Subject: Power unit for our spraying drones

Hello,

We build crop-spraying multirotors with four or six arms and sell them to farm contractors. For each arm we want one ready-to-fit power unit: electric motor, speed controller, clamp for the arm tube, signal lamp and nozzle mount. We need 4,000 a year.

Each unit works at 15 kg of thrust. Our propeller then takes 6.5 N m at 3,075 rpm. For a few seconds at full throttle it pulls 300 N and takes 10.5 N m at 3,700 rpm. The pack has 12 lithium cells: 44.4 V nominal, 52.2 V at most, 120 A with peaks of 150 A. At 15 kg the unit may draw 2.6 kW at its plug.

It must fit these parts:
- Arm: carbon tube, 40 mm outside. Once the motor is level we drill two 3.6 mm rivet holes a side, 17.4 mm apart. Until then the clamp alone must hold 25 N m of twist.
- Propeller adapter: eight M4 on a 31 mm circle, centred on a 10 mm pilot.
- Nozzle brackets: four M3 on 50.4 x 22.8 mm, or two M3 26.8 mm apart. Nozzles get knocked along the arm with 100 N.
- Aircraft: keyed two-pole power plug and six-pole signal plug, on leads of at least 900 mm through the tube. Throttle is a pulse of 1,100 to 1,940 microseconds. The signal ground must stay apart from the power ground, and thrust must stop within 0.5 s of a lost signal.

Without propeller and leads, the unit may be 160 mm along the arm, 115 mm wide, 155 mm high and 2 kg. It lives in spray, dust and hose water at -20 to 55 °C. Electronics and lamp must meet IPX7; the motor may get wet if it rinses clean.

Contractors must be able to change the motor and keep the controller, and to set the lamp's colour themselves.

Regards,
Purchasing, spraying aircraft

## Design

## What the propeller and the pack ask for

At 15 kg the shaft delivers 6.5 N m x 322 rad/s = 2,093 W. The 2.6 kW limit leaves about 500 W for all losses. At full throttle it is 10.5 x 387 = 4.06 kW, against 120 A x 44.4 V = 5.33 kW from the pack. Thrust pulls the rotor off the unit with 300 N. On the ground the weight of rotor and propeller pushes the other way.

The 115 mm width limits the rotor, and the 160 mm length decides where the controller goes.

## Stacking it on the arm

Heights are z from the tube's centre; x runs inboard from the shaft.

| Choice | Taken | Alternative | Why it loses |
|---|---|---|---|
| Drive | Direct, rotor outside the stator | 4:1 gear, motor at 14,800 rpm | Smaller motor, but gears, oil and shaft seals in the spray |
| Rotor | Outside, 104 mm | Inside, within 115 mm | With 15 mm of stator and a 2 mm case the gap's radius falls from 48 to 40.5; the same torque needs 36 mm of stack for 26 |
| Controller | Between motor and tube | On the arm, behind the motor | 126 mm of box + 104 mm of rotor = 230 mm, over 160 |
| Housing | One extrusion: box, neck, clamp | Die casting | Conducts heat less well, and the clamp must flex |
| Stator sheet | 0.35 mm | 0.5 mm | About 43 W more iron loss in hover |

The shaft's axis crosses the tube inside its 68.8 mm socket, so full thrust bends the joint at the socket's mouth by only 300 N x 46.8 mm = 14 N m.

## Torque from a 26 mm stack

The stator is 96 mm across with 36 teeth. Forty magnets face it over a gap of 0.47 mm. At 10.5 N m the shear at its surface is 10.5 / 0.048 / (π x 0.096 x 0.0259) = 28 kPa.

Each tooth has seven turns. In delta, with two paths of six coils, 42 turns are in series. With an estimated 0.125 mWb a pole and a winding factor of 0.945, the constant is 20 x 42 x 0.000125 x 0.945 = 0.099 V s, or 96 rpm/V. At 3,700 rpm that is 38 V, which leaves 6 V of the nominal pack. Whether that covers the pack's sag and the winding's resistance and inductance is still to be worked out; if not, the teeth need six turns.

The field turns over at 20 x 3,700 / 60 = 1,233 Hz, so the iron must be thin silicon steel. Estimated hover losses are 66 W in copper, 56 W in iron and 100 W for the rest. With 30 W in the supply leads, the plug sees about 2,345 W.

Air enters through 20 windows in the motor base, passes the coils and leaves by 17 rim slots, driven by vanes in the cap. Drains let the base rinse out.

## Holding the rotor down

Propeller torque goes from flux ring to cap to adapter and never enters the shaft. Thrust goes from the cap into the shaft's head, then to a retainer under the lower 6002 bearing, and through that bearing into a shoulder of the base. The retainer's M5 screw sees 300 N / 14.2 mm² = 21 MPa besides its preload. Four M4 screws take 75 N each into the housing.

The upper outer ring slides on a wave washer that preloads both bearings with 60 N, well above the weight of rotor and propeller.

## Keeping 120 A cool and dry

Twelve MOSFETs lie under the board, two in parallel per switch, against a 0.8 mm gap filled by a thermal pad. At 120 A each loses about 5.5 W. Across the pad that is 5.5 x 0.0008 / (5 x 0.00003) = 29 K. Below it are 4.2 mm of housing floor, and grooves and fins in the air. Ten capacitors carry 10 x 4.6 = 46 A of ripple, against an estimated 42 A. That is thin, and a 150 A peak would make 52 A: U1 must cap the current at 120 A, or the board needs twelve.

A 1.5 mm silicone cord seals the cover. It runs inside the motor's and the lid's screws, so none of them pierces the dry room. Silicone blocks seal the leads and the terminal hatch, and the board is potted.

Supply, signal and lamp leads drop through a port outboard of the tube's end. Supply and signal leads then run inboard through the arm. The potting takes a pull on them. Optocouplers separate the signal ground.

## Gripping a carbon tube

Three M5 screws at 0.8 N m give about 0.8 / (0.2 x 0.005) = 800 N each, 2,400 N together. They close the 2.3 mm slit by bending the barrel's sides below the neck. I estimate 40 N m before slip. The nozzle plate is screwed to one lug only, so the slit stays free to close.

## Pieces and processes at 4,000 a year

| Piece | Material | Process | What it asks of the shape |
|---|---|---|---|
| Housing | 6061-T6 | Extruded, milled, anodised | One section along the arm |
| Cover, motor base | A380 | Die-cast, joint and seats machined, painted | 3° draft in openings |
| Laminations, 74 | M270-35A | Stamped, bonded | One outline with its key |
| Coils, 36 | Enamelled copper | Wound on the teeth | Slot mouth wider than the wire |
| Rotor cap | 6061-T6 | Turned, milled, anodised | Fits cut in one chucking |
| Flux ring | S235 | Turned from tube, coated | Plain ring |
| Shaft | 420 stainless | Turned, hardened, ground | Ground journal and seat |
| Spacer, retainer | 303 stainless | Turned | Bar work |
| Seals, lamp plug, slit tab | Silicone | Moulded | Parting off the sealing faces |
| Lamp dome | PC | Moulded, drilled | 1° draft |
| Nozzle plate | PA6-GF30 | Moulded, brass inserts | Ribs on one side |
| Terminal lid | 5052-H32 | Laser-cut, anodised | Flat |
| Boards | FR4 | Etched, reflowed | Parts soldered before fitting |
| Thermal pad | Filled silicone | Die-cut | Flat |

Bearings, magnets, washer, terminals, lugs, plugs and screws are bought.

## Building it, and changing a motor

The motor is built first, with the cover hung on its leads. The board is screwed into the housing, wired, tested and potted to 0.5 mm below the terminals' tops. Motor and cover then drop onto two dowels, and four screws come up past the barrel. The three motor lugs are screwed down through the hatch.

A motor can be changed with the unit on the arm. The motor screws' heads cannot pass a fitted tube, but a 3 mm key just can. The screws have about 20 mm to drop in their bores, and need 10 to clear motor and cover. Remove the lid and its seal and three terminal screws, and back out the four motor screws. The motor lifts off with the cover, and the controller stays potted.

## Against the brief

| Target | Verdict |
|---|---|
| 15 kg; 300 N at 10.5 N m and 3,700 rpm | To be tested; sized above |
| 52.2 V, 120 A, peaks of 150 A | To be tested; 80 V MOSFETs, 150 A terminals; to be limited to 120 A for 5 s at a time, then 65 A |
| 2.6 kW at 15 kg | To be tested; estimate 2.35 kW |
| 160 x 115 x 155 mm | Met: 144.7 x 104 x 140.8 |
| 2 kg | Met by estimate: 1.67 kg; the pieces with resin and plugs sum to about 1.77 |
| Tube, rivets, adapter, nozzle patterns, plugs | Met: bore 40.1; rivets 17.4 apart; eight M4 on 31, pilot 10; M3 on 50.4 x 22.8 and 26.8 apart; two and six poles |
| Leads of 900 mm | Met: 1,050 |
| 25 N m of twist | To be tested; estimate 40 |
| 100 N on the nozzle | To be tested; 50 N a screw in shear, inserts unproven; the pull from the nozzle's lever is to be added once you give its length |
| IPX7, -20 to 55 °C, spray, dust, motor rinses clean | To be tested, also with your spray chemicals, which may crack the dome's polycarbonate |
| Throttle pulse; stop in 0.5 s | To be tested; power is cut at 0.25 s, but the propeller coasts. I need its inertia from you to work out how long; U1 may have to brake it |
| Separate signal ground | Met, by optocouplers |
| Motor change, controller kept | To be tested on a fitted tube, which the key passes by only about 0.3 mm |
| Lamp colour | Met; set with the dome off and the soft plug out |
| 4,000 a year | Met by the processes chosen |

The weak spots come from my own choices:
- Each of the two 12 AWG supply leads loses 0.0052 ohm x 120² = 75 W a metre at 120 A, so full throttle is for seconds only. Held longer it could burn the leads inside the arm, so the controller must allow 5 s at 120 A and then bring the current down to 65 A; so far the design has only a plain current limit. In 5 s a metre of lead takes up 375 J, which warms its copper by about 375 / 11.4 = 33 K. The 65 A still give 2.6 kW at 40 V, so 15 kg of thrust is never cut. The controller must add up the current's square above 65² and pay it back below, in about 36 s of hover at 53 A. Repeated bursts thus heat the leads on average no more than a steady 65 A, which is 22 W a metre. Whether the leads bear that in a closed tube at 55 °C, with a burst on top, is to be tested before release.
- At 55 °C and 120 A the MOSFETs reach about 120 °C by estimate, close to the resin's 130 °C. This stays open until measured; if they run hotter, the pad must be thinner or the current lower.
- Sheet of 0.2 mm would save about 28 W in hover, but needs 130 sheets a motor for 74.
- The driver slots open the clamp's barrel at its sides, so the grip must be worked out with them, and the twist test matters.

design.py (build123d, millimetres) builds the pieces and their assembly, and ends with product, the parts list, where each made piece names the folder of its shop programs. Its other words: bodies: what moves as one, the first standing still; joins: how the copies of a body hold; joints: a tree, each at 0 in the pose drawn; flexible: thin and springy; cables: drawn only; order: each copy with the way it comes from, and how far; show: about six seconds of the product at work; stands: false if it is held, hung or bolted down; mounted: what a wall, door or bench holds; part_of: the larger machine; in_place: wound, tied or threaded where it sits; carries: the load of its use; yearly: how many are made in a year; spec: the ratings, loads, sizes and flows of such a product; drives: what moves each axis; tools: tool points with their payload. Part 1 of 2:

FILE: design.py
"""Arm-tip power system for a spraying multirotor: 9626 outrunner, 120 A controller, 40 mm tube clamp, lamp and nozzle plate."""
from functools import cache
from math import atan2, copysign, cos, degrees, hypot, radians, sin, tan

from build123d import *


# The unit's own frame: z up the motor shaft from the middle of the arm tube, x inboard along the arm.
SHAFT_HEIGHT = 53
PITCH = {2.5: 0.45, 3: 0.5, 4: 0.7, 5: 0.8}
CLEARANCE = {2.5: 2.7, 3: 3.4, 4: 4.5, 5: 5.5}
SOCKET_HEAD = {2.5: (4.5, 2), 3: (5.5, 2.5), 4: (7, 3), 5: (8.5, 4)}  # ISO 4762: head and key
SUNK_HEAD = {5: 11.3}  # countersink for ISO 10642
SIDES = (-1, 1)
CORE_DRAFT = 3  # of the openings through the two die castings

# Housing: controller box, neck, barrel and lugs are one extrusion
BOX_X0, BOX_X1, BOX_HALF, BOX_Z0, BOX_Z1, BOX_R = -43.7, 82, 28.5, 23, 43, 7
GROOVES, GROOVE_Z, GROOVE_PITCH, GROOVE_W, GROOVE_DEPTH = 7, 25.3, 2.5, 1.3, 1.6
FIN_Y, FIN_T, FIN_H, FIN_X0, FIN_X1, FIN_SLOPE, FIN_GAP, FIN_ROOT_R = (21.4, 25.7), 1.4, 4, -40.5, 77.5, 1.8, 10, 1.7
BARREL_R, BARREL_END, NECK_R = 22.5, 46.8, 4
NOSE_L, NOSE_ANGLE = 3.5, 30
NOSE_X, NOSE_R = BOX_X0 - NOSE_L, BARREL_R - NOSE_L * tan(radians(NOSE_ANGLE))
LAMP_BORE, TUBE_BORE, TUBE_STOP, TUBE_LEAD_IN = 38.2, 40.1, -22, 0.5  # socket for a 40 mm carbon arm tube
SLIT, LUG_NEAR, LUG_FAR, LUG_Z, LUG_FILLET = 2.3, -6.65, 10.15, -35, 1.5
LUG_X0, LUG_X1, LUG_ROOT_Z, LUG_HEEL_X, LUG_HEEL_Z, LUG_END_R = -25.5, 38, -25.3, 44.5, -29.2, 4
LUG_WINDOW_X, LUG_WINDOW_Y, LUG_WINDOW, LUG_WINDOW_R = (-5.3, 20.7), 2, (12, 12.6), 3.3
PINCH_X, PINCH_Z, PINCH_L = [6.5 + 26.8 * k for k in (-1, 0, 1)], -30, 16
RIVET_X, RIVET_D = 8.7, 3.6
DOME_SCREW_X, DOME_SCREW_Y, DOME_SPOT_D = -36.7, 22.2, 6
MOTOR_SCREWS = [(i * 22.5, j * 22) for i in SIDES for j in SIDES]
MOTOR_CBORE_D, MOTOR_SCREW_Z, MOTOR_SCREW_L = 8, 35, 18
DRIVER_SLOTS, DRIVER_SLOT_D, DRIVER_SLOT_Z = [(x, copysign(21.3, y)) for x, y in MOTOR_SCREWS], 9.525, 17
LID_SCREWS, LID_THREAD = [(70.5, j * 22) for j in SIDES], 8  # with the motor screws they hold the cover down
DOWELS, DOWEL_D, DOWEL_L = [(BOX_X0 + BOX_R, j * (BOX_HALF - BOX_R)) for j in SIDES], 3, 8  # locate the cover
DOWEL_SEAT, DOWEL_DEPTH, DOWEL_DRILL, DOWEL_DRILL_DEPTH = 2.98, 5.5, 2.8, 6.5
ROOM_X = (-39.7, -16.3, 16.3, 28.7, 65, 78)  # where the controller's room widens and narrows
ROOM_NARROW, ROOM_WIDE, ROOM_R, PIER_R = 15.8, 24, 3.3, 4.6
FLOOR_Z, PAD_Z, BOARD_Z, WELL_X1, PAD_SEAT_X = 25.5, 27.2, 28.7, 38.3, (36.4, 71.8)
SHUNT_BAY_X, SHUNT_BAY_Z = 53.4, 26.3  # beyond the thermal pad the floor steps down, 1.1 clear of the shunts
POST_X, POST_Y, POST_R, BOARD_THREAD = -17.3, 11.6, 3.2, 4.2
BOARD_SCREWS = [(x, j * y) for x, y in ((POST_X, POST_Y), (32.8, 19.8), (74.2, 5)) for j in SIDES]
SEAL_OFFSET, SEAL_GROOVE_W, SEAL_GROOVE_DEPTH, SEAL_CORD = 1.9, 2, 1.15, 1.5  # a round cord, squeezed by 23%
PORT_X, PORT_W, PORT_L, PORT_FLOOR = -27, 9, 26.6, 12  # the leads' way from the barrel into the box
RECESS, RECESS_Z = (11.4, 29.4), 24.5  # seat for the supply seal's flange, with room for it to spread

# Cover, and the lid over the motor's terminals
COVER_T, DECK_Z, DECK_INSET, COVER_DRAFT = 2, 46.5, 2.3, 5
CEILING_Z, CEILING_X1 = 45, 59
RIB_Z, RIB_X, LID_X, LID_HALF, LID_R = 48, (52.5, 56), (60, 75), 27.6, 1.2
LID_T = 1.52  # the top of the raised bar is a plate that comes off
HATCH_X, HATCH_L, HATCH_RECESS_DEPTH, HATCH_RECESS_GROW = sum(LID_X) / 2, 29, 1, 1.25  # the driver's way to the terminal screws
PILOT_D, PILOT_BORE, PILOT_H = 32.9, 28, 1.3  # centres the motor
PEG_X, PEG_D, PEG_HOLE, PEG_HOLE_DEPTH = -31.5, 3, 3.2, 1.8  # clocks the motor

# Controller
BOARD_X0, BOARD_T, BOARD_GAP = -20.7, 2.5, 0.6  # it ends short of the leads' port
BOARD_TOP = BOARD_Z + BOARD_T
POT_Z = 35  # the resin covers the board and its low parts, and leaves the terminals' tops free
MOSFET, HIGH_X, LOW_X, ROW_PITCH, PAIR_Y = (6, 5, 0.7), 42.5, 49.8, 15.2, 3.8  # under the board, their metal tops on the thermal pad
MOSFETS = [(x, k * ROW_PITCH + j * PAIR_Y) for k in (-1, 0, 1) for j in SIDES for x in (HIGH_X, LOW_X)]
PAD_X, PAD_HALF, PAD_R, PAD_T = (38.8, 53.2), 23, 2, 1
CAN_D, CAN_H, CAN_BASE, CAN_BASE_H = 10, 12.5, 10.3, 2
CANS = [(x, j * y, turn) for j in SIDES for x, y, turn in ((-6.7, 17.6, 180), (6.7, 17.6, 0), (9.5, 5.6, 0), (21.8, 6.8, 90 * j), (32.8, 6.8, 90 * j))]  # bulk capacitors
SOCKET_X, SIGNAL_SOCKET_Y, LAMP_SOCKET_Y = -17, 2.9, -5  # two JST SH sockets that face the leads' port
SUPPLY_Y, SUPPLY_D, SIGNAL_Y, SIGNAL_D, LAMP_LEAD_Y, LAMP_LEAD_D = 9, 4.4, 1.9, 4, -3.3, 2
SEAL_SQUEEZE, SEAL_GRIP, SEAL_FLANGE, SEAL_FLANGE_T, SEAL_LEAD_IN = 0.55, 0.3, 1, 1.2, 0.9
PORT_LEADS = [(-SUPPLY_Y, SUPPLY_D), (LAMP_LEAD_Y, LAMP_LEAD_D), (SIGNAL_Y, SIGNAL_D), (SUPPLY_Y, SUPPLY_D)]

# The supply's and the motor's leads end in ring lugs, screwed to terminals on the board
SUPPLY_TERMINALS, PHASE_TERMINALS = [(-1.5, j * 6) for j in SIDES], [(HATCH_X, k * 10) for k in (-1, 0, 1)]
TERMINALS = SUPPLY_TERMINALS + PHASE_TERMINALS
TERMINAL_D, TERMINAL_TOP, TERMINAL_TAIL_D, TERMINAL_HOLE, TERMINAL_THREAD, TERMINAL_SCREW_L = 8, 35.5, 5.8, 6, 6.1, 6
LUG_RING_D, LUG_EYE, LUG_T, LUG_REACH, LUG_BARREL_L, LUG_BORE = 8, 4.3, 1, 14, 6, 3.6  # DIN 46234 4-6
PHASE_X, PHASE_Y, PHASE_LEAD_D = 41.5, (-9, 0, 9), 4  # where the motor's leads pass base and cover
COLLAR_TOP, COLLAR_PLAY, FUNNEL_D, FUNNEL_Z, DISH_SQUEEZE = 50.3, 0.2, 6, 48, 0.3  # of the phase seal

# Motor base
BASE_R, BASE_RIM_Z, BASE_RIM_W, BASE_FLAT_R, DISH_R, DISH_Z, DISH_SLOPE, DISH_T = 51.5, 53.3, 1.8, 34.3, 35.5, 48, 10, 2
WINDOWS, WINDOW_R0, WINDOW_R1, WINDOW_RIB, WINDOW_CORNER = 24, 37.2, 48.4, 3.1, 2
DRAIN_R, DRAIN_W, DRAIN_ARC = 28.3, 2.4, 18
CULVERT_R, CULVERT_ARC = 25, 12  # under four of the webs, so that every pocket drains
DRUM_D, DRUM_TOP, DRUM_BORE_R, FOOT_R, BASE_FLOOR_Z, BASE_DRAFT = 65.94, 83, 30.7, 35.3, 49, 1.5
SLEEVE_R, SHOULDER_D, MOUTH_D, MOUTH_Z = 18.7, 28.5, 33, 51
SEAT_D, SLIDING_SEAT_D = 31.98, 32.02  # the lower bearing is pressed in, the upper slides
WEBS, WEB_T, WEB_TOP, WEB_FILLET, BOSS_D, BOSS_TOP, BASE_THREAD = 6, 1.8, 80, 1, 8, 57, 7.6
KEY_W, KEY_H = 2.8, 1

# Stator: 36 slots, 96 x 26
SLOTS, STATOR_D, STATOR_BORE, STACK_Z, LAMINATIONS, LAMINATION_T = 36, 96, 66, 58, 74, 0.35
YOKE_R, TOOTH_W, SHOE_R, SHOE_LIP, SLOT_MOUTH = 35.9, 3, 46.8, 0.7, 2
STACK_H = LAMINATIONS * LAMINATION_T
COATING_T, COATING_R = 0.15, 35.5  # epoxy in the slots and on the stack's ends, outside its seat
WIRE_D, TURNS, TURN_PITCH, FIRST_TURN_R, COIL_HALF, COIL_TAIL = 1.3, 7, 1.36, 36.8, 2.3, 2.9

# Bearings, shaft and rotor
BEARING_BORE, BEARING_D, BEARING_W, RING_SPLIT_D, BEARING_Z = 15, 32, 9, 20.4, (51.5, 75)  # two 6002
HUB_Z = BEARING_Z[1] + BEARING_W
SPACER_D, SPACER_BORE, SPACER_L = 19, 15.1, BEARING_Z[1] - BEARING_Z[0] - BEARING_W
SPACER_PILOT_D, SPACER_PILOT_Z = 28, (1, 3)  # keeps the spacer on the axis until the shaft is in
WAVE_BORE, WAVE_D, WAVE_T, WAVES, WAVE_FREE, WAVE_FITTED, WAVE_PRESS = 26.5, 31.4, 0.4, 3, 3, 1.8, 0.2  # preloads the bearings with 60 N
WAVE_Z = BEARING_Z[1] - WAVE_FITTED
RETAINER_D, RETAINER_T, RETAINER_SCREW_L = 20, 4, 12
SHAFT_SEAT_D, HUB_BORE, SHAFT_HEAD_D, SHAFT_HEAD_T, SHAFT_END_GAP, SHAFT_THREAD = 16.05, 16, 20, 2, 0.6, 10
ADAPTER_PILOT_D, ADAPTER_PILOT_H, ADAPTER_PCD, ADAPTER_HOLES = 10, 3, 31, 8  # propeller adapter, M4 on PCD 31
ROTOR_D, RING_BORE, RING_Z0, RING_Z1 = 104, 101, 54.3, 87.3
POLES, MAGNET_L, MAGNET_T, MAGNET_W, GLUE_LINE = 40, 26, 2, 6.2, 0.03
CAP_TAPER_Z, CAP_RIM_R, CAP_RIM_Z, CAP_EDGE_R = 88.4, 51.4, 93.9, 0.8
CAP_TOP, CAP_SEAT_R, CAP_CROWN_Z, CAP_HUB_R, CAP_HUB_Z, CAP_BOSS_D = 96.5, 21, 95.5, 20, 86.5, 20
SPIGOT_D, SKIRT_BORE, SKIRT_Z, NOTCH_W = 101.08, 97.6, 82.5, 6.35
VENTS, VENT_Z, VENT_H, VENT_HALF_ANGLE, VENT_END_DEPTH = 17, 90.5, 3.7, 7, 6.3
VENT_CUTTER_D, VENT_CUTTER_R = 15, 54  # the slots' inner ends follow a slot cutter
VANE_T, VANE_Z, VANE_ROOF, VANE_ROOT_R, VANE_FILLET = 1.8, 88.3, 92.5, 21.5, 3.3
ROTOR_ANGLE = 9

# Lamp: built along z from the nose's face, y toward the foot
DOME_PROFILE = ((19.6, 0), (19, 6.5), (17.2, 14.6), (12, 14.6), (10.3, 12.6), (0, 13.2))
DOME_WALL, DOME_EDGE_R, DOME_RIBS, DOME_RIB_W, DOME_RIB_H, MOULD_DRAFT = 2, 2.5, 9, 3, 0.9, 1
SKIRT_R, SKIRT_IN_R, SKIRT_L = 18.85, 17, 17  # it runs on over two diameters past the screws
LEDGE_R, LEDGE_W, LAMP_BOARD_Z, LAMP_BOARD_D, LAMP_BOARD_T, LAMP_NOTCH_W = 15.3, 1.4, -1, 33.4, 1.6, 1.8
FOOT_HALF, FOOT_Y, FOOT_FRONT, FOOT_BACK, FOOT_WALL, FOOT_POCKET_Y, FOOT_POCKET_W = 8.8, 33.7, 5.5, 3.3, 1.7, 20.3, 3.9
FOOT_WEB, GUSSET_W, GUSSET_Y = 1.3, 3.4, 16
PLUG_BACK, PLUG_WALL, PLUG_BEAD, PLUG_BEAD_Z, PLUG_SQUEEZE = -9, 1.8, 0.6, (0.8, 2.2), 0.4
PLUG_HOLE_Y, PULL_TAB, PULL_BEAD_D = 11.5, (2.5, 8, 10.5), 3.5
LAMP_SOCKET = 3.6  # a JST SH socket lies on the board's back, 2.95 high, and faces the plug's hole
TAB_Z, TAB_T, TAB_X1, TAB_HALF, TAB_RECESS, TAB_RECESS_X, TAB_RECESS_DEPTH = -30, 3, -31.3, (8, 9.2), (7.4, 8), -38, 1.8
KEEL_X1, KEEL_Z, KEEL_W, TAB_PEG_L = -24.3, -20.5, 2.6, 4

# Nozzle plate: built with its ribs up
PLATE_X, PLATE_L, PLATE_W, PLATE_H, PLATE_FLOOR, PLATE_R = -2.1, 58, 33.4, 6.3, 3.3, 3.2
PLATE_BACK, PLATE_PAD_W = 1.3, 7  # it stands off the lugs on two pads
NOTCH_X, NOTCH_R, PLATE_RIM, PLATE_RIB = 18.3, 7.4, 1.2, 1.4
CORNER_INSERTS = [(i * 25.2, j * 11.4) for i in SIDES for j in SIDES]
NOZZLE_INSERTS = [(0, j * 13.4) for j in SIDES]  # two M3 for a pressure nozzle
INSERT_D, INSERT_HOLE, INSERT_L, INSERT_FLANGE_D, INSERT_FLANGE_T, INSERT_BOSS_R = 4, 3.92, 4, 5, 0.5, 3.2
BAY_X, BAY_Y, BAY_R, BAY_Z, BAY_HOLE = 13.5, 13.9, 3.3, 4.3, 3.2
PLATE_SCREW_Y, PLATE_THREAD = 4.7, 6.5

# Plugs at the leads' ends. The leads are 1,050 long; only their first 230 are drawn
POWER_PLUG, POWER_PLUG_AT, POWER_PIN_PITCH = (46, 15, 30), (195, 17), 14.5
SIGNAL_PLUG, SIGNAL_PLUG_AT, SIGNAL_PIN_PITCH = (15, 5.6, 9.5), (198, 38), 2.54

BOTTOM = (Align.CENTER, Align.CENTER, Align.MIN)
TOP = (Align.CENTER, Align.CENTER, Align.MAX)


def rounded(corners):
    """A face from corners (x, y) or (x, y, radius)."""
    clockwise = sum(a[0] * b[1] - b[0] * a[1] for a, b in zip(corners, [*corners[1:], corners[0]])) < 0
    face = Face(Wire.make_polygon([c[:2] for c in (corners[::-1] if clockwise else corners)]))
    for c in corners:
        if len(c) > 2 and c[2]:
            face = face.fillet_2d(c[2], [face.vertices().sort_by_distance(c[:2])[0]])
    return face


def mirrored(half):
    """The corners of an outline that is symmetric about x, from those above it."""
    return [*half, *[(x, -y, *r) for x, y, *r in reversed(half)]]


def polar(r, angle):
    return r * cos(radians(angle)), r * sin(radians(angle))


def spun(corners):
    """A solid of revolution about z from corners (r, z) or (r, z, radius)."""
    return Solid.revolve(Plane.XZ * rounded(corners), 360, Axis.Z)


def drafted(corners, z, height, angle):
    """An outline drawn up (or down) from the height z, its sides leaning in by the draft angle."""
    prism = Solid.extrude(Pos(0, 0, z) * rounded(corners), (0, 0, height))
    sides = [f for f in prism.faces() if abs(f.normal_at().Z) < 0.5]
    return prism.draft(sides, Plane((0, 0, z), z_dir=(0, 0, height)), angle)


def tapped(d, depth, flat=False):
    """A blind tapped hole down from the origin; the core hole goes two pitches deeper, or 1.5 if its end is flat."""
    core, end = (d - PITCH[d]) / 2, depth + (1.5 if flat else 2) * PITCH[d]
    return spun([(0, 0), (d / 2, 0), (d / 2, -depth), (core, -depth), (core, -end), (0, -end - (0 if flat else core / tan(radians(59))))])


def drilled(d, depth):
    """A blind hole down from the origin, with the drill's point."""
    return spun([(0, 0), (d / 2, 0), (d / 2, -depth), (0, -depth - d / 2 / tan(radians(59)))])


def room_corners(grow=0.0):
    """The controller's room, which narrows where the screws stand; grown for the seal, shrunk for the board."""
    a, b, c, d, e, f = ROOM_X
    narrow, wide, out, pier = ROOM_NARROW + grow, ROOM_WIDE + grow, ROOM_R + grow, PIER_R - grow
    return mirrored([(a - grow, narrow, out), (b - grow, narrow, pier), (b - grow, wide, out), (c + grow, wide, out), (c + grow, narrow, pier),
                     (d - grow, narrow, pier), (d - grow, wide, out), (e + grow, wide, out), (e + grow, narrow, pier), (f + grow, narrow, out)])


def board_corners():
    half = ROOM_NARROW - BOARD_GAP
    return mirrored([(BOARD_X0, half, 1), (ROOM_X[1] + BOARD_GAP, half, ROOM_R), *room_corners(-BOARD_GAP)[2:10]])


def well_corners():
    """The deeper part of the room, round the board's two outboard posts."""
    tip, room = POST_Y - POST_R, room_corners()
    return mirrored([room[0], (POST_X - POST_R, ROOM_NARROW, ROOM_R), (POST_X - POST_R, tip, POST_R - 0.2), (POST_X + POST_R, tip, POST_R - 0.2),
                     (POST_X + POST_R, ROOM_WIDE, ROOM_R), *room[3:5], (WELL_X1, ROOM_NARROW, ROOM_R)])


def pad_seat_corners(start=PAD_SEAT_X[0]):
    """The floor from the MOSFETs, or from another start, to the motor's terminals."""
    return mirrored([(start, ROOM_WIDE, ROOM_R), room_corners()[7], (ROOM_X[4], ROOM_NARROW, ROOM_R), (PAD_SEAT_X[1], ROOM_NARROW, ROOM_R)])


def controller_room(top):
    """The controller's room with its four floors, up to a height."""
    with BuildPart() as room:
        for corners, floor in ((room_corners(), BOARD_Z), (well_corners(), FLOOR_Z), (pad_seat_corners(SHUNT_BAY_X), SHUNT_BAY_Z), (pad_seat_corners(), PAD_Z)):
            extrude(Pos(0, 0, floor) * rounded(corners), top - floor)
    return room.part


def box_corners(inset=0.0):
    return mirrored([(BOX_X0 + inset, BOX_HALF - inset, BOX_R - inset), (BOX_X1 - inset, BOX_HALF - inset, BOX_R - inset)])


def lug_corners():
    """What is cut from both ends of the lugs, seen from the side (x, z)."""
    low, heel_top = LUG_Z - 10, -BARREL_R
    return ([(NOSE_X - 5, LUG_ROOT_Z), (LUG_X0, LUG_ROOT_Z, LUG_END_R), (LUG_X0, low), (NOSE_X - 5, low)],
            [(LUG_X1, low), (LUG_X1, LUG_HEEL_Z, LUG_END_R), (LUG_HEEL_X, LUG_HEEL_Z), (BARREL_END, heel_top), (BARREL_END + 5, heel_top), (BARREL_END + 5, low)])


def fin_notches():
    """What is cut from the bottom fins, at their ends and at the motor screws, seen from the side (x, z)."""
    spans = [(NOSE_X - 2, FIN_X0), *[(x - FIN_GAP / 2, x + FIN_GAP / 2) for x, _ in MOTOR_SCREWS[::2]], (FIN_X1, BOX_X1 + 4)]
    low = BOX_Z0 - 1.5 * FIN_H
    return [[(b + 1.5 * FIN_SLOPE, low), (b, BOX_Z0, FIN_ROOT_R), (a, BOX_Z0, FIN_ROOT_R), (a - 1.5 * FIN_SLOPE, low)] for a, b in spans]


def housing_section():
    """The extruded section (y, z), without the fins underneath."""
    neck_z = BOX_Z0 - NECK_R
    neck_y = ((BARREL_R + NECK_R) ** 2 - neck_z ** 2) ** 0.5
    with BuildSketch() as section:
        Circle(BARREL_R)
        with Locations(((LUG_NEAR + LUG_FAR) / 2, 0)):
            Rectangle(LUG_FAR - LUG_NEAR, -LUG_Z, align=(Align.CENTER, Align.MAX))
        fillet(section.vertices().filter_by_position(Axis.Y, -BARREL_R, -BARREL_R / 2), LUG_FILLET)
        add(rounded([(0, 0), (neck_y, neck_z), (neck_y, BOX_Z0), (-neck_y, BOX_Z0), (-neck_y, neck_z)]))
        with Locations(*[(j * neck_y, neck_z) for j in SIDES]):
            Circle(NECK_R, mode=Mode.SUBTRACT)
        with Locations((0, BOX_Z0)):
            Rectangle(2 * BOX_HALF, BOX_Z1 - BOX_Z0, align=(Align.CENTER, Align.MIN))
        with Locations(*[(j * BOX_HALF, GROOVE_Z + k * GROOVE_PITCH) for j in SIDES for k in range(GROOVES)]):
            SlotOverall(2 * GROOVE_DEPTH, GROOVE_W, mode=Mode.SUBTRACT)
        Circle(LAMP_BORE / 2, mode=Mode.SUBTRACT)
    return section.sketch


def fin_section():
    with BuildSketch() as fins:
        with Locations(*[(j * y, BOX_Z0) for j in SIDES for y in FIN_Y]):
            SlotOverall(2 * FIN_H, FIN_T, rotation=90)
        with Locations((0, BOX_Z0)):
            Rectangle(2 * BOX_HALF, FIN_H, align=(Align.CENTER, Align.MAX), mode=Mode.INTERSECT)
    return fins.sketch


@cache
def make_housing():
    with BuildPart() as fins:
        extrude(Plane.YZ.offset(BOX_X0) * fin_section(), BOX_X1 - BOX_X0)
        for corners in fin_notches():
            extrude(Plane.XZ * rounded(corners), BOX_HALF, both=True, mode=Mode.SUBTRACT)
    with BuildPart() as housing:
        extrude(Plane.YZ.offset(BOX_X0) * housing_section(), BOX_X1 - BOX_X0)
        with Locations((BARREL_END, 0, BOX_Z0)):
            Box(BOX_X1, 2 * BOX_HALF, BOX_Z0 - LUG_Z, align=(Align.MIN, Align.CENTER, Align.MAX), mode=Mode.SUBTRACT)
        with BuildSketch(Plane.XY.offset(BOX_Z0)):
            add(rounded(mirrored([(BOX_X0, BOX_HALF), (BOX_X1, BOX_HALF)])))
            add(rounded(box_corners()), mode=Mode.SUBTRACT)
        extrude(amount=BOX_Z1 - BOX_Z0, mode=Mode.SUBTRACT)
        add(fins.part)
        add(Plane.YZ * spun([(LAMP_BORE / 2, BOX_X0), (BARREL_R, BOX_X0), (NOSE_R, NOSE_X), (LAMP_BORE / 2, NOSE_X)]))
        # clamp
        mouth = [(TUBE_BORE / 2, BARREL_END - TUBE_LEAD_IN / tan(radians(NOSE_ANGLE))), (TUBE_BORE / 2 + TUBE_LEAD_IN, BARREL_END)]
        add(Plane.YZ * spun([(0, TUBE_STOP), (TUBE_BORE / 2, TUBE_STOP), *mouth, (0, BARREL_END)]), mode=Mode.SUBTRACT)
        for corners in lug_corners():
            extrude(Plane.XZ * rounded(corners), BARREL_R, both=True, mode=Mode.SUBTRACT)
        Box(2 * BOX_X1, SLIT, -LUG_Z, align=TOP, mode=Mode.SUBTRACT)
        with BuildSketch(Plane.XY.offset(LUG_Z)):
            with Locations(*[(x, LUG_WINDOW_Y) for x in LUG_WINDOW_X]):
                RectangleRounded(*LUG_WINDOW, LUG_WINDOW_R)
        extrude(amount=-LUG_Z, mode=Mode.SUBTRACT)
        with Locations(*[Location((x, 0, PINCH_Z), (90, 0, 0)) for x in PINCH_X]):
            Cylinder(CLEARANCE[5] / 2, -LUG_NEAR, align=BOTTOM, mode=Mode.SUBTRACT)
            Cylinder(5 / 2, LUG_FAR, align=TOP, mode=Mode.SUBTRACT)
        with Locations(*[Location((PLATE_X + i * BAY_X, PLATE_SCREW_Y, LUG_Z), (180, 0, 0)) for i in SIDES]):
            add(tapped(3, PLATE_THREAD), mode=Mode.SUBTRACT)
        with BuildSketch(Plane.XZ):
            with Locations(*[(i * RIVET_X, 0) for i in SIDES]):
                Circle(RIVET_D / 2)
            with Locations((DOME_SCREW_X, 0)):
                Circle(3 / 2)
        extrude(amount=BARREL_R + 1, both=True, mode=Mode.SUBTRACT)
        with Locations(*[Location((DOME_SCREW_X, j * DOME_SCREW_Y, 0), (-90 * j, 0, 0)) for j in SIDES]):
            Cylinder(DOME_SPOT_D / 2, 1, align=BOTTOM, mode=Mode.SUBTRACT)
        # motor screws, and the way for their driver past the barrel
        with Locations(*DRIVER_SLOTS):
            Cylinder(DRIVER_SLOT_D / 2, 2 * DRIVER_SLOT_Z + 1, mode=Mode.SUBTRACT)
        with Locations(*MOTOR_SCREWS):
            Cylinder(MOTOR_CBORE_D / 2, MOTOR_SCREW_Z, align=BOTTOM, mode=Mode.SUBTRACT)
            Cylinder(CLEARANCE[4] / 2, BOX_Z1, align=BOTTOM, mode=Mode.SUBTRACT)
        # controller's room
        add(controller_room(BOX_Z1), mode=Mode.SUBTRACT)
        extrude(Pos(0, 0, BOX_Z1) * seal_band(SEAL_GROOVE_W), -SEAL_GROOVE_DEPTH, mode=Mode.SUBTRACT)
        extrude(Pos(PORT_X, 0, FLOOR_Z) * port_outline(), PORT_FLOOR - FLOOR_Z, mode=Mode.SUBTRACT)
        with BuildSketch(Plane.XY.offset(RECESS_Z)):
            with Locations((PORT_X, 0)):
                RectangleRounded(*RECESS, ROOM_R)
        extrude(amount=FLOOR_Z - RECESS_Z, mode=Mode.SUBTRACT)
        with Locations(*[(x, y, BOX_Z1) for x, y in LID_SCREWS]):
            add(tapped(3, LID_THREAD), mode=Mode.SUBTRACT)
        with Locations(*[(x, y, BOX_Z1) for x, y in DOWELS]):
            add(drilled(DOWEL_DRILL, DOWEL_DRILL_DEPTH), mode=Mode.SUBTRACT)
            Cylinder(DOWEL_SEAT / 2, DOWEL_DEPTH, align=TOP, mode=Mode.SUBTRACT)
        with Locations(*[(x, y, BOARD_Z) for x, y in BOARD_SCREWS]):
            add(tapped(2.5, BOARD_THREAD, flat=True), mode=Mode.SUBTRACT)
    return housing.part


def seal_band(width):
    return rounded(room_corners(SEAL_OFFSET + width / 2)) - rounded(room_corners(SEAL_OFFSET - width / 2))


def port_outline(grow=0.0, length=PORT_L):
    with BuildSketch() as port:
        SlotOverall(length + 2 * grow, PORT_W + 2 * grow, rotation=90)
    return port.sketch


def cross_bar(x, inset=0.0):
    """The outline of what lies across the cover between two places x: the rib, or the lid."""
    return rounded(mirrored([(x[0] + inset, LID_HALF - inset, LID_R), (x[1] - inset, LID_HALF - inset, LID_R)]))


def cover_openings():
    """The port for the motor's leads and the hatch. Both widen downward from where their seals' flanges lie."""
    deck = DECK_Z - BOX_Z1
    with BuildPart() as openings:
        extrude(Pos(PHASE_X, 0, deck) * port_outline(), -deck - 1, taper=-CORE_DRAFT)
        extrude(Pos(HATCH_X, 0, deck - HATCH_RECESS_DEPTH) * port_outline(0, HATCH_L), HATCH_RECESS_DEPTH - deck - 1, taper=-CORE_DRAFT)
    return openings.part


def cover_body(stock=0.0):
    """The cover as cast, with stock on its joint face."""
    deck, ceiling, grow = DECK_Z - BOX_Z1, CEILING_Z - BOX_Z1, stock * tan(radians(COVER_DRAFT))
    room = drafted(mirrored([*room_corners(grow)[:7], (CEILING_X1 + grow, ROOM_WIDE + grow, ROOM_R + grow)]), -stock, ceiling + stock, COVER_DRAFT)
    with BuildPart() as cover:
        extrude(Pos(0, 0, -stock) * rounded(box_corners()), COVER_T + stock, taper=2)
        extrude(Pos(0, 0, COVER_T) * rounded(box_corners(DECK_INSET)), deck - COVER_T, taper=COVER_DRAFT)
        for x, top in ((RIB_X, RIB_Z), (LID_X, DECK_Z)):
            extrude(Pos(0, 0, COVER_T) * cross_bar(x), top - BOX_Z1 - COVER_T, taper=COVER_DRAFT)
        add(room.fillet(0.8, room.faces().sort_by(Axis.Z)[-1].edges()), mode=Mode.SUBTRACT)
        add(cover_openings(), mode=Mode.SUBTRACT)
        extrude(Pos(HATCH_X, 0, deck - HATCH_RECESS_DEPTH) * port_outline(HATCH_RECESS_GROW, HATCH_L), HATCH_RECESS_DEPTH, taper=-CORE_DRAFT, mode=Mode.SUBTRACT)
        with Locations((0, 0, deck)):
            add(spun([(PILOT_BORE / 2, 0), (PILOT_D / 2, 0), (PILOT_D / 2 - 0.3, PILOT_H), (PILOT_BORE / 2 + 0.3, PILOT_H)]))
            with Locations((PEG_X, 0)):
                Cone(PEG_D / 2, PEG_D / 2 - 0.3, PILOT_H, align=BOTTOM)
            for places, d in ((MOTOR_SCREWS, CLEARANCE[4]), (LID_SCREWS, CLEARANCE[3]), (DOWELS, PEG_HOLE)):
                with Locations(*places):
                    Cone(d / 2 - stock * 0.05, d / 2 + deck * 0.05, deck + stock, align=TOP, mode=Mode.SUBTRACT)
    return cover.part


def make_cover():
    return cover_body()


def make_terminal_lid():
    with BuildPart() as lid:
        extrude(cross_bar(LID_X, 0.15), LID_T)
        with Locations(*LID_SCREWS):
            Hole(CLEARANCE[3] / 2)
    return lid.part


def make_dowel():
    """ISO 2338."""
    with BuildPart() as dowel:
        Cylinder(DOWEL_D / 2, DOWEL_L, align=BOTTOM)
        chamfer(dowel.edges().filter_by(GeomType.CIRCLE), 0.3)
    return dowel.part


def make_cover_seal():
    """A round cord about z = 0, moulded to the shape of its groove."""
    path = rounded(room_corners(SEAL_OFFSET)).outer_wire()
    with BuildPart() as seal:
        with BuildSketch(Plane(path @ 0, z_dir=path % 0)):
            Circle(SEAL_CORD / 2)
        sweep(path=path)
    return seal.part


def port_seal(depth, holes=(), length=PORT_L):
    """A block that is squeezed into a port, with a flange on z = 0; its holes are tighter than what passes them."""
    with BuildPart() as seal:
        extrude(port_outline(SEAL_FLANGE, length), SEAL_FLANGE_T)
        extrude(port_outline(SEAL_SQUEEZE, length), -depth)
        chamfer(seal.faces().sort_by(Axis.Z)[0].edges(), SEAL_LEAD_IN)
        for y, d in holes:
            with Locations((0, y)):
                Hole((d - SEAL_GRIP) / 2)
    return seal.part


def make_supply_seal():
    return port_seal(4.5, PORT_LEADS)


def make_terminal_seal():
    return port_seal(DECK_Z - HATCH_RECESS_DEPTH - BOX_Z1 + SEAL_LEAD_IN, length=HATCH_L)


def make_phase_seal():
    """Seals the motor's leads in the cover. The dish presses on its flange, and its collar lines the port in the base."""
    hole = (PHASE_LEAD_D - SEAL_GRIP) / 2
    with BuildPart() as seal:
        extrude(Pos(PHASE_X, 0, DECK_Z) * port_outline(SEAL_FLANGE), BASE_RIM_Z - DECK_Z)
        with Locations((0, 0, DISH_SQUEEZE)):
            add(spun([(DISH_R, DISH_Z), (BASE_R, dish_z(BASE_R)), (BASE_R, BASE_RIM_Z), (DISH_R, BASE_RIM_Z)]), mode=Mode.SUBTRACT)
        extrude(Pos(PHASE_X, 0, DECK_Z) * port_outline(-COLLAR_PLAY), COLLAR_TOP - DECK_Z)
        with Locations((PHASE_X, 0, DECK_Z)):
            add(port_seal(DECK_Z - CEILING_Z + SEAL_LEAD_IN))
        with Locations(*[(PHASE_X, y) for y in PHASE_Y]):
            add(spun([(0, BOX_Z1), (hole, BOX_Z1), (hole, FUNNEL_Z), (FUNNEL_D / 2, COLLAR_TOP), (0, COLLAR_TOP)]), mode=Mode.SUBTRACT)
    return seal.part


def make_thermal_pad():
    with BuildPart() as pad:
        with BuildSketch():
            RectangleRounded(PAD_X[1] - PAD_X[0], 2 * PAD_HALF, PAD_R)
        extrude(amount=PAD_T)
    return pad.part


def make_controller_board():
    with BuildPart() as board:
        extrude(rounded(board_corners()), BOARD_T)
        with Locations(*BOARD_SCREWS):
            Hole(CLEARANCE[2.5] / 2)
        with Locations(*TERMINALS):
            Hole(TERMINAL_HOLE / 2)
    return board.part


def make_mosfet():
    with BuildPart() as mosfet:
        Box(*MOSFET, align=TOP)
    return mosfet.part


def make_capacitor():
    """Stands on its base plate, whose cut corners mark plus."""
    with BuildPart() as can:
        Box(CAN_BASE, CAN_BASE, CAN_BASE_H, align=BOTTOM)
        chamfer(can.edges().filter_by(Axis.Z).group_by(Axis.X)[0], 1)
        Cylinder(CAN_D / 2, CAN_H, align=BOTTOM)
        fillet(can.edges().sort_by(Axis.Z)[-1], 0.8)
    return can.part


def terminal_outline():
    r, tail, end = TERMINAL_D / 2, TERMINAL_TAIL_D / 2, BOARD_Z - 0.3
    return [(0, end), (tail, end), (tail, BOARD_TOP), (r, BOARD_TOP), (r, TERMINAL_TOP), (0, TERMINAL_TOP)]


def make_terminal():
    """Its thread is blind, so that neither solder nor resin gets in."""
    with BuildPart() as terminal:
        add(spun(terminal_outline()))
        with Locations((0, 0, TERMINAL_TOP)):
            Hole(4 / 2, TERMINAL_THREAD)
    return terminal.part


LUG_AXIS = LUG_BORE / 2 + LUG_T


def make_ring_lug():
    """Its ring lies on z = 0, its barrel toward -x."""
    with BuildPart() as lug:
        Cylinder(LUG_RING_D / 2, LUG_T, align=BOTTOM)
        Box(LUG_REACH - LUG_BARREL_L + 1, LUG_BORE, LUG_T, align=(Align.MAX, Align.CENTER, Align.MIN))
        Hole(LUG_EYE / 2)
        with Locations(Location((-LUG_REACH, 0, LUG_AXIS), (0, 90, 0))):
            Cylinder(LUG_AXIS - 0.05, LUG_BARREL_L, align=BOTTOM)
            Cylinder(LUG_BORE / 2 - 0.05, LUG_BARREL_L, align=BOTTOM, mode=Mode.SUBTRACT)
    return lug.part


def make_potting():
    """The resin as it has set round the controller. The leads and the board's small parts that it embeds are not cut out of it"""
    pad, mosfet, capacitor = make_thermal_pad(), make_mosfet(), make_capacitor()
    with BuildPart() as resin:
        add(controller_room(POT_Z))
        extrude(Pos(0, 0, BOARD_Z) * rounded(board_corners()), BOARD_T, mode=Mode.SUBTRACT)
        extrude(Pos(PORT_X, 0, RECESS_Z) * port_outline(SEAL_FLANGE), SEAL_FLANGE_T, mode=Mode.SUBTRACT)
        with Locations((sum(PAD_X) / 2, 0, PAD_Z)):
            add(pad, mode=Mode.SUBTRACT)
        with Locations(*[(x, y, BOARD_Z) for x, y in MOSFETS]):
            add(mosfet, mode=Mode.SUBTRACT)
        with Locations(*[Location((x, y, BOARD_TOP), turn) for x, y, turn in CANS]):
            add(capacitor, mode=Mode.SUBTRACT)
        with Locations(*TERMINALS):
            add(spun(terminal_outline()), mode=Mode.SUBTRACT)
        with Locations(*[(x, y, BOARD_TOP) for x, y in BOARD_SCREWS]):
            Cylinder(SOCKET_HEAD[2.5][0] / 2, 2.5, align=BOTTOM, mode=Mode.SUBTRACT)
    return resin.part


def dish_z(r):
    """The height of the dish's underside."""
    return DISH_Z + (r - DISH_R) * tan(radians(DISH_SLOPE))


def base_lean(z, top):
    return (top - z) * tan(radians(BASE_DRAFT))


def base_walls(z):
    """The drum's inside and the sleeve's outside (r, z) at a height."""
    return [(DRUM_BORE_R - base_lean(z, DRUM_TOP), z), (SLEEVE_R + base_lean(z, HUB_Z), z)]


def base_pocket():
    """The hollow between two webs, about the x axis."""
    apex = WEB_T / 2 / sin(radians(180 / WEBS))
    x, y = polar(BASE_R, 180 / WEBS)
    with BuildPart() as pocket:
        add(spun([*base_walls(WEB_TOP), *base_walls(BASE_FLOOR_Z)[::-1]]).rotate(Axis.Z, 180))
        add(drafted([(apex, 0), (apex + x, y), (apex + x, -y)], WEB_TOP, BASE_FLOOR_Z - WEB_TOP - 1, BASE_DRAFT), mode=Mode.INTERSECT)
        fillet(pocket.edges().filter_by(lambda edge: edge.center().Z < WEB_TOP - 1), WEB_FILLET)
    return pocket.part


def base_cast_faces():
    """The base's section (r, z) where it stays as cast: from the rim to the foot, and from the drum to the sleeve."""
    rim, foot = BASE_R - BASE_RIM_W, FOOT_R + 0.5
    return ([(rim, BASE_RIM_Z), (rim - 0.2, dish_z(rim) + DISH_T, 0.4), (foot, dish_z(foot) + DISH_T, 1), (FOOT_R, STACK_Z)],
            [(DRUM_BORE_R, DRUM_TOP), *base_walls(WEB_TOP), (SLEEVE_R, HUB_Z)])


def base_bore():
    """The bearing seats (r, z), from the top down."""
    seat, upper, shoulder, lower_top = SEAT_D / 2, SLIDING_SEAT_D / 2, SHOULDER_D / 2, BEARING_Z[0] + BEARING_W
    return [(upper + 0.5, HUB_Z), (upper, HUB_Z - 0.5), (upper, WAVE_Z), (shoulder, WAVE_Z), (shoulder, lower_top), (seat, lower_top),
            (seat, MOUTH_Z + 0.5), (MOUTH_D / 2, MOUTH_Z), (MOUTH_D / 2, DECK_Z)]


def base_underside():
    return [(BASE_FLAT_R, DECK_Z), (DISH_R, DISH_Z), (BASE_R, dish_z(BASE_R), 1)]


def window_corners():
    """One vent window about the x axis, between two ribs of even width."""
    half = 180 / WINDOWS
    side = lambda r: polar(r, half - degrees(WINDOW_RIB / 2 / r))
    return mirrored([(*side(WINDOW_R0), WINDOW_CORNER), (*side(WINDOW_R1), WINDOW_CORNER)])


def base_drains():
    """Slots up through the floor: two that open beside the cover, and four that pass under a web to them."""
    slots = [*[(DRAIN_R, 180 + 90 * j, DRAIN_ARC) for j in SIDES], *[(CULVERT_R, k * 360 / WEBS, CULVERT_ARC) for k in (1, 2, 4, 5)]]
    with BuildPart() as drains:
        with BuildSketch(Plane.XY.offset(DECK_Z - 1)):
            for r, angle, arc in slots:
                SlotArc(Edge.make_circle(r, start_angle=angle - arc / 2, end_angle=angle + arc / 2), DRAIN_W)
        extrude(amount=BASE_FLOOR_Z + WEB_FILLET + 0.5 - DECK_Z + 1, taper=3)
    return drains.part


def base_windows():
    """The vent windows and the port for the motor's leads, which narrow upward from just under the dish."""
    start = DISH_Z - 0.5
    with BuildPart() as windows:
        with BuildSketch(Plane.XY.offset(start)):
            with PolarLocations(0, WINDOWS - 4, 2.5 * 360 / WINDOWS, 360 * (WINDOWS - 4) / WINDOWS):
                add(rounded(window_corners()))
            with Locations((PHASE_X, 0)):
                add(port_outline())
        extrude(amount=BASE_RIM_Z - start, taper=CORE_DRAFT)
    return windows.part


def base_body(section):
    """The base from its turned or its cast section, with all that the die forms."""
    pocket = base_pocket()
    with BuildPart() as base:
        add(spun(section))
        with PolarLocations(0, WEBS, 180 / WEBS):
            add(pocket, mode=Mode.SUBTRACT)
        with Locations(*[(x, y, BASE_FLOOR_Z) for x, y in MOTOR_SCREWS]):
            Cone(BOSS_D / 2, BOSS_D / 2 - base_lean(BASE_FLOOR_Z, BOSS_TOP), BOSS_TOP - BASE_FLOOR_Z, align=BOTTOM)
        add(base_windows(), mode=Mode.SUBTRACT)
        add(base_drains(), mode=Mode.SUBTRACT)
        with BuildSketch(Plane.XY.offset(STACK_Z)):
            with Locations((STATOR_BORE / 2, 0)):
                Rectangle(2 * KEY_H + 0.2, KEY_W + 0.2)
        extrude(amount=DRUM_TOP - STACK_Z + 1, taper=-0.7, mode=Mode.SUBTRACT)
    return base.part


@cache
def make_motor_base():
    outer, inner = base_cast_faces()
    drum = [(DRUM_D / 2, STACK_Z), (DRUM_D / 2, DRUM_TOP - 0.5), (DRUM_D / 2 - 0.5, DRUM_TOP)]
    with BuildPart() as base:
        add(base_body([*base_underside(), (BASE_R, BASE_RIM_Z), *outer, *drum, *inner, *base_bore()]))
        with Locations(*[Location((x, y, DECK_Z), (180, 0, 0)) for x, y in MOTOR_SCREWS]):
            add(tapped(4, BASE_THREAD), mode=Mode.SUBTRACT)
        with Locations(Location((PEG_X, 0, DECK_Z), (180, 0, 0))):
            add(drilled(PEG_HOLE, PEG_HOLE_DEPTH), mode=Mode.SUBTRACT)
    return base.part


def slot_corners(beyond, lining=0.0):
    """One stator slot about the x axis, between two parallel teeth, open to the radius beyond; inside its lining, if it has one."""
    half, mouth = 180 / SLOTS, SLOT_MOUTH / 2 - lining
    flank = lambda r: polar(r, half - degrees((TOOTH_W / 2 + lining) / r))
    lip = ((STATOR_D / 2) ** 2 - (SLOT_MOUTH / 2) ** 2) ** 0.5 - SHOE_LIP - lining
    return mirrored([flank(YOKE_R + lining), flank(SHOE_R - lining), (lip, mouth), (beyond, mouth)])


def make_lamination():
    with BuildPart() as lamination:
        with BuildSketch():
            Circle(STATOR_D / 2)
            Circle(STATOR_BORE / 2, mode=Mode.SUBTRACT)
            with PolarLocations(0, SLOTS, 180 / SLOTS):
                add(rounded(slot_corners(STATOR_D / 2 + 1)), mode=Mode.SUBTRACT)
            with Locations((STATOR_BORE / 2, 0)):
                Rectangle(2 * KEY_H, KEY_W)
        extrude(amount=LAMINATION_T)
    return lamination.part


def toothed_ring(lining):
    with BuildSketch() as teeth:
        Circle(STATOR_D / 2)
        Circle(COATING_R, mode=Mode.SUBTRACT)
        with PolarLocations(0, SLOTS, 180 / SLOTS):
            add(rounded(slot_corners(STATOR_D / 2 + 1, lining)), mode=Mode.SUBTRACT)
    return teeth.sketch


def make_stator_coating():
    """The epoxy that is fused onto the hot stack before winding, and keeps the wire off its edges."""
    with BuildPart() as coating:
        extrude(Pos(0, 0, -COATING_T) * toothed_ring(COATING_T), STACK_H + 2 * COATING_T)
        extrude(toothed_ring(0), STACK_H, mode=Mode.SUBTRACT)
    return coating.part


def coil_sides():
    """Where each straight of a coil stands (x, y) beside the tooth on the x axis, in the order of winding."""
    return [(FIRST_TURN_R + k * TURN_PITCH / 2, COIL_HALF * (-1) ** k) for k in range(2 * TURNS)]


def make_coil():
    sides = coil_sides()
    with BuildPart() as coil:
        with BuildLine() as wire:
            for k, side in enumerate(sides):
                ends = (-COIL_TAIL if k in (0, len(sides) - 1) else 0, STACK_H)
                start, end = ends[::-1] if k % 2 else ends
                straight = Line((*side, start), (*side, end))
                if k + 1 < len(sides):
                    TangentArc((*side, end), (*sides[k + 1], end), tangent=straight % 1)
        sweep(Face(Wire.make_circle(WIRE_D / 2, Plane((*sides[0], -COIL_TAIL)))), wire.wire())
    return coil.part


def ring(bore, outside, height):
    with BuildPart() as part:
        Cylinder(outside / 2, height, align=BOTTOM)
        Hole(bore / 2)
    return part.part


def make_bearing_outer():
    with BuildPart() as outer:
        add(ring(RING_SPLIT_D, BEARING_D, BEARING_W))
        chamfer(outer.edges().filter_by(GeomType.CIRCLE).group_by(SortBy.RADIUS)[-1], 0.3)
    return outer.part


def make_bearing_inner():
    return ring(BEARING_BORE, RING_SPLIT_D, BEARING_W)

def make_bearing_spacer():
    with BuildPart() as spacer:
        Cylinder(SPACER_D / 2, SPACER_L, align=BOTTOM)
        with Locations((0, 0, SPACER_PILOT_Z[0])):
            Cylinder(SPACER_PILOT_D / 2, SPACER_PILOT_Z[1] - SPACER_PILOT_Z[0], align=BOTTOM)
        Hole(SPACER_BORE / 2)
        rims = spacer.edges().filter_by(GeomType.CIRCLE)
        chamfer([*rims.group_by(Axis.Z)[0], *rims.group_by(Axis.Z)[-1], *rims.group_by(SortBy.RADIUS)[-1]], 0.3)
    return spacer.part


def make_wave_washer():
    """Its troughs on z = 0, its crests a little into the outer ring that it presses."""
    rise = (WAVE_FITTED + WAVE_PRESS - WAVE_T) / 2
    rim = lambda d: Edge.make_spline([(*polar(d / 2, a), rise * (1 - cos(radians(WAVES * a)))) for a in range(0, 360, 10)], periodic=True)
    with BuildPart() as washer:
        add(Solid.extrude(Face.make_surface_from_curves(rim(WAVE_BORE), rim(WAVE_D)), (0, 0, WAVE_T)))
    return washer.part


def make_retainer():
    with BuildPart() as retainer:
        Cylinder(RETAINER_D / 2, RETAINER_T, align=TOP)
        chamfer(retainer.edges().filter_by(GeomType.CIRCLE), 0.3)
        CounterSinkHole(CLEARANCE[5] / 2, SUNK_HEAD[5] / 2, counter_sink_angle=90)
    return retainer.part


SHAFT_Z0, SHAFT_HEAD_Z, SHAFT_Z1 = BEARING_Z[0] + SHAFT_END_GAP, CAP_TOP - SHAFT_HEAD_T, CAP_TOP + ADAPTER_PILOT_H


def shaft_profile(stock=0.0):
    """The shaft (r, z) from its lower end to its head's rim, with grinding stock on journal and press seat."""
    journal, seat, head = BEARING_BORE / 2 + stock, SHAFT_SEAT_D / 2 + stock, SHAFT_HEAD_D / 2
    return [(journal - 0.5 - stock, SHAFT_Z0), (journal, SHAFT_Z0 + 0.5 + stock), (journal, HUB_Z + 0.3), (seat, HUB_Z + 1.8), (seat, SHAFT_HEAD_Z, 0.6), (head, SHAFT_HEAD_Z), (head, CAP_TOP - 0.1)]


def shaft_pilot():
    pilot = ADAPTER_PILOT_D / 2
    return [(pilot, CAP_TOP - 0.1, 0.6), (pilot, SHAFT_Z1 - 0.5), (pilot - 0.5, SHAFT_Z1)]


def make_shaft():
    with BuildPart() as shaft:
        add(spun([(0, SHAFT_Z0), *shaft_profile(), *shaft_pilot(), (0, SHAFT_Z1)]))
        with Locations(Location((0, 0, SHAFT_Z0), (180, 0, 0))):
            add(tapped(5, SHAFT_THREAD), mode=Mode.SUBTRACT)
    return shaft.part


def make_flux_ring():
    with BuildPart() as flux:
        add(ring(RING_BORE, ROTOR_D, RING_Z1 - RING_Z0))
        chamfer(flux.edges().filter_by(GeomType.CIRCLE), 0.3)
    return flux.part


def make_magnet():
    outside = RING_BORE / 2 - GLUE_LINE
    with BuildPart() as magnet:
        with BuildSketch():
            Circle(outside)
            Circle(outside - MAGNET_T, mode=Mode.SUBTRACT)
            Rectangle(ROTOR_D, MAGNET_W, align=(Align.MIN, Align.CENTER), mode=Mode.INTERSECT)
        extrude(amount=MAGNET_L)
    return magnet.part


def cap_top():
    """The cap's outside (r, z), from the propeller's seat to the flux ring."""
    return [(CAP_SEAT_R, CAP_TOP), (CAP_SEAT_R + 1.5, CAP_CROWN_Z), (CAP_RIM_R, CAP_RIM_Z, CAP_EDGE_R), (ROTOR_D / 2, CAP_TAPER_Z), (ROTOR_D / 2, RING_Z1)]


def cap_spigot():
    return [(SPIGOT_D / 2, RING_Z1), (SPIGOT_D / 2, SKIRT_Z + 0.6), (SPIGOT_D / 2 - 0.3, SKIRT_Z)]


def cap_hub():
    return [(CAP_HUB_R, VANE_Z), (CAP_HUB_R, CAP_HUB_Z), (CAP_BOSS_D / 2, CAP_HUB_Z), (CAP_BOSS_D / 2, HUB_Z)]


def cap_bore():
    bore, recess = HUB_BORE / 2, SHAFT_HEAD_D / 2 + 0.1
    return [(bore, HUB_Z), (bore, SHAFT_HEAD_Z - 0.6), (bore + 0.6, SHAFT_HEAD_Z), (recess, SHAFT_HEAD_Z), (recess, CAP_TOP)]


def fan_passage():
    """The hollow between two vanes of the cap's fan, about the x axis."""
    flank = lambda r, j: polar(r, j * (180 / VENTS - degrees(VANE_T / 2 / r)))
    outer = SKIRT_BORE / 2 - 0.1
    with BuildSketch() as passage:
        with BuildLine():
            Polyline(flank(outer, 1), flank(VANE_ROOT_R, 1), flank(VANE_ROOT_R, -1), flank(outer, -1))
            ThreePointArc(flank(outer, -1), (outer, 0), flank(outer, 1))
        make_face()
        fillet(passage.vertices(), VANE_FILLET)
    return passage.face()


@cache
def make_rotor_cap():
    with BuildPart() as vent:
        with Locations((VENT_CUTTER_R, 0, VENT_Z)):
            Cylinder(VENT_CUTTER_D / 2, VENT_H - 0.1)
        for j in SIDES:
            with Locations(Plane((*polar(ROTOR_D / 2 - VENT_END_DEPTH, j * VENT_HALF_ANGLE), VENT_Z), z_dir=polar(1, j * VENT_HALF_ANGLE))):
                Cylinder(VENT_H / 2, VENT_END_DEPTH + 1, align=BOTTOM)
    passage = Solid.extrude(Pos(0, 0, VANE_Z) * fan_passage(), (0, 0, VANE_ROOF - VANE_Z))
    with BuildPart() as cap:
        add(spun([*cap_top(), *cap_spigot(), (SKIRT_BORE / 2, SKIRT_Z), (SKIRT_BORE / 2, VANE_Z), *cap_hub(), *cap_bore()]))
        with PolarLocations(0, VENTS):
            add(passage, mode=Mode.SUBTRACT)
            add(vent.part, mode=Mode.SUBTRACT)
        with Locations((0, 0, SKIRT_Z)):  # notches that space the magnets
            with PolarLocations(RING_BORE / 2 - 1, POLES):
                Box(6, NOTCH_W, STACK_Z + MAGNET_L - SKIRT_Z, align=BOTTOM, mode=Mode.SUBTRACT)
        with Locations((0, 0, CAP_TOP)):
            with PolarLocations(ADAPTER_PCD / 2, ADAPTER_HOLES):
                Hole(4 / 2)
    return cap.part


def dome_shell():
    """The dome's outside and its room, as sections (r, z)."""
    (r0, _), (r1, z1), (r2, z2), (r3, _), (r4, z4), (_, z5) = DOME_PROFILE
    lean, w = tan(radians(MOULD_DRAFT)), DOME_WALL
    outside = [(0, 0), (r0, 0), (r1, z1, 20), (r2, z2, DOME_EDGE_R), (r3, z2, 1), (r4, z4, 1), (0, z5)]
    room = [(0, -SKIRT_L), (SKIRT_IN_R + SKIRT_L * lean, -SKIRT_L), (SKIRT_IN_R - z1 * lean, z1, 15), (r2 - w + 0.3, z2 - w, 0.8), (r3 + 1, z2 - w, 1), (r4 + 1, z4 - w, 2), (0, z5 - w)]
    return outside, room


@cache
def dome_body():
    """The dome as moulded."""
    outside, room = dome_shell()
    lean = tan(radians(MOULD_DRAFT))
    (r0, _), (r1, z1), (r2, z2), (r3, _), *_ = DOME_PROFILE
    h = DOME_RIB_H
    with BuildPart() as ribs:
        with BuildSketch():
            with PolarLocations(r0 - 4, DOME_RIBS, 90):
                Rectangle(14, DOME_RIB_W + 0.5)
        extrude(amount=z2 + 2, taper=MOULD_DRAFT)
        add(spun([(r3, 0), (r0 + h, 0), (r1 + h, z1, 20), (r2 + h - 0.2, z2 + h, DOME_EDGE_R + h), (r3 + 0.6, z2 + h), (r3, z2 - 1)]), mode=Mode.INTERSECT)
    with BuildPart() as heel:  # the part of the foot that lies against the nose
        extrude(rounded([(-FOOT_HALF, GUSSET_Y), (FOOT_HALF, GUSSET_Y), (FOOT_HALF, FOOT_Y, 1.2), (-FOOT_HALF, FOOT_Y, 1.2)]), -FOOT_BACK, taper=MOULD_DRAFT)
        with Locations((0, 0, -FOOT_BACK)):
            Cone(NOSE_R + 0.3 + FOOT_BACK * tan(radians(NOSE_ANGLE)), NOSE_R + 0.3, FOOT_BACK, align=BOTTOM, mode=Mode.SUBTRACT)
    with BuildPart() as hollow:
        add(spun(room))
        with BuildSketch(Plane.XY.offset(LAMP_BOARD_Z)):  # ledges for the board
            with PolarLocations(LEDGE_R + 2, 3, 90):
                Rectangle(4, LEDGE_W)
        extrude(amount=z2, taper=-MOULD_DRAFT, mode=Mode.SUBTRACT)
        with BuildSketch(Plane.XY.offset(LAMP_BOARD_Z - LAMP_BOARD_T + 0.2)):  # key for the board's notch
            with Locations((0, -LEDGE_R - 2.5)):
                Rectangle(LEDGE_W, 4)
        extrude(amount=z2 + LAMP_BOARD_T, taper=-MOULD_DRAFT, mode=Mode.SUBTRACT)
    with BuildPart() as dome:
        add(spun(outside))
        add(ribs.part)
        with Locations((0, 0, -SKIRT_L)):
            Cone(SKIRT_R - SKIRT_L * lean * 0.6, SKIRT_R, SKIRT_L, align=BOTTOM)
        extrude(rounded([(-FOOT_HALF, GUSSET_Y - 2), (FOOT_HALF, GUSSET_Y - 2), (FOOT_HALF, FOOT_Y, 1.2), (-FOOT_HALF, FOOT_Y, 1.2)]), FOOT_FRONT, taper=MOULD_DRAFT)
        add(heel.part)
        with BuildPart(mode=Mode.ADD):
            with BuildSketch(Plane.XY.offset(FOOT_FRONT - 1)):
                with Locations((0, FOOT_Y)):
                    Rectangle(GUSSET_W + 0.4, 2 * (FOOT_Y - GUSSET_Y + 1))
            extrude(amount=z2, taper=MOULD_DRAFT)
            extrude(Plane.YZ * rounded([(GUSSET_Y, FOOT_FRONT - 1), (FOOT_Y - 0.6, FOOT_FRONT - 1), (FOOT_Y - 0.7, FOOT_FRONT + 0.5), (GUSSET_Y, z2 - 0.3)]), GUSSET_W, both=True, mode=Mode.INTERSECT)
        add(hollow.part, mode=Mode.SUBTRACT)
        pocket = [(i * FOOT_POCKET_W / 2, y, 0.6) for i, y in ((-1, FOOT_POCKET_Y), (1, FOOT_POCKET_Y), (1, FOOT_Y - FOOT_WALL), (-1, FOOT_Y - FOOT_WALL))]
        with GridLocations(FOOT_POCKET_W + FOOT_WEB, 1, 3, 1):
            add(drafted(pocket, -FOOT_BACK, FOOT_BACK + FOOT_FRONT - FOOT_WALL, MOULD_DRAFT), mode=Mode.SUBTRACT)
    return dome.part


DOME_HOLE_D, DOME_HOLE_Z = CLEARANCE[3], NOSE_X - DOME_SCREW_X


def make_lamp_dome():
    with BuildPart() as dome:
        add(dome_body())
        with Locations(Location((0, 0, DOME_HOLE_Z), (0, 90, 0))):
            Cylinder(DOME_HOLE_D / 2, 2 * BARREL_R, mode=Mode.SUBTRACT)
    return dome.part


def make_lamp_board():
    with BuildPart() as board:
        with BuildSketch():
            Circle(LAMP_BOARD_D / 2)
            with Locations((0, -LEDGE_R - 2)):
                RectangleRounded(LAMP_NOTCH_W, 4, 0.5, mode=Mode.SUBTRACT)
        extrude(amount=LAMP_BOARD_T)
    return board.part


PLUG_H = LAMP_BOARD_Z - LAMP_BOARD_T - PLUG_BACK + PLUG_SQUEEZE


def make_lamp_plug():
    """Seals the dome, and is squeezed between the lamp board and the tips of the dome screws. Two fingers draw it out by the tab in its middle."""
    r, bead = SKIRT_IN_R - 0.1, SKIRT_IN_R + PLUG_BEAD
    with BuildPart() as plug:
        add(spun([(0, 0), (r, 0), (bead, PLUG_BEAD_Z[0]), (bead, PLUG_BEAD_Z[1]), (r - 0.3, PLUG_BEAD_Z[1] + 1), (r - 0.4, PLUG_H), (r - PLUG_WALL, PLUG_H), (r - PLUG_WALL - 0.2, PLUG_WALL, 0.8), (0, PLUG_WALL)]))
        with Locations((0, PLUG_HOLE_Y)):
            Hole((LAMP_LEAD_D - SEAL_GRIP) / 2)
        Box(*PULL_TAB, align=TOP)
        with Locations(Location((0, 0, -PULL_TAB[2]), (90, 0, 0))):
            Cylinder(PULL_BEAD_D / 2, PULL_TAB[1])
    return plug.part


TAB_X0 = NOSE_X + FOOT_BACK
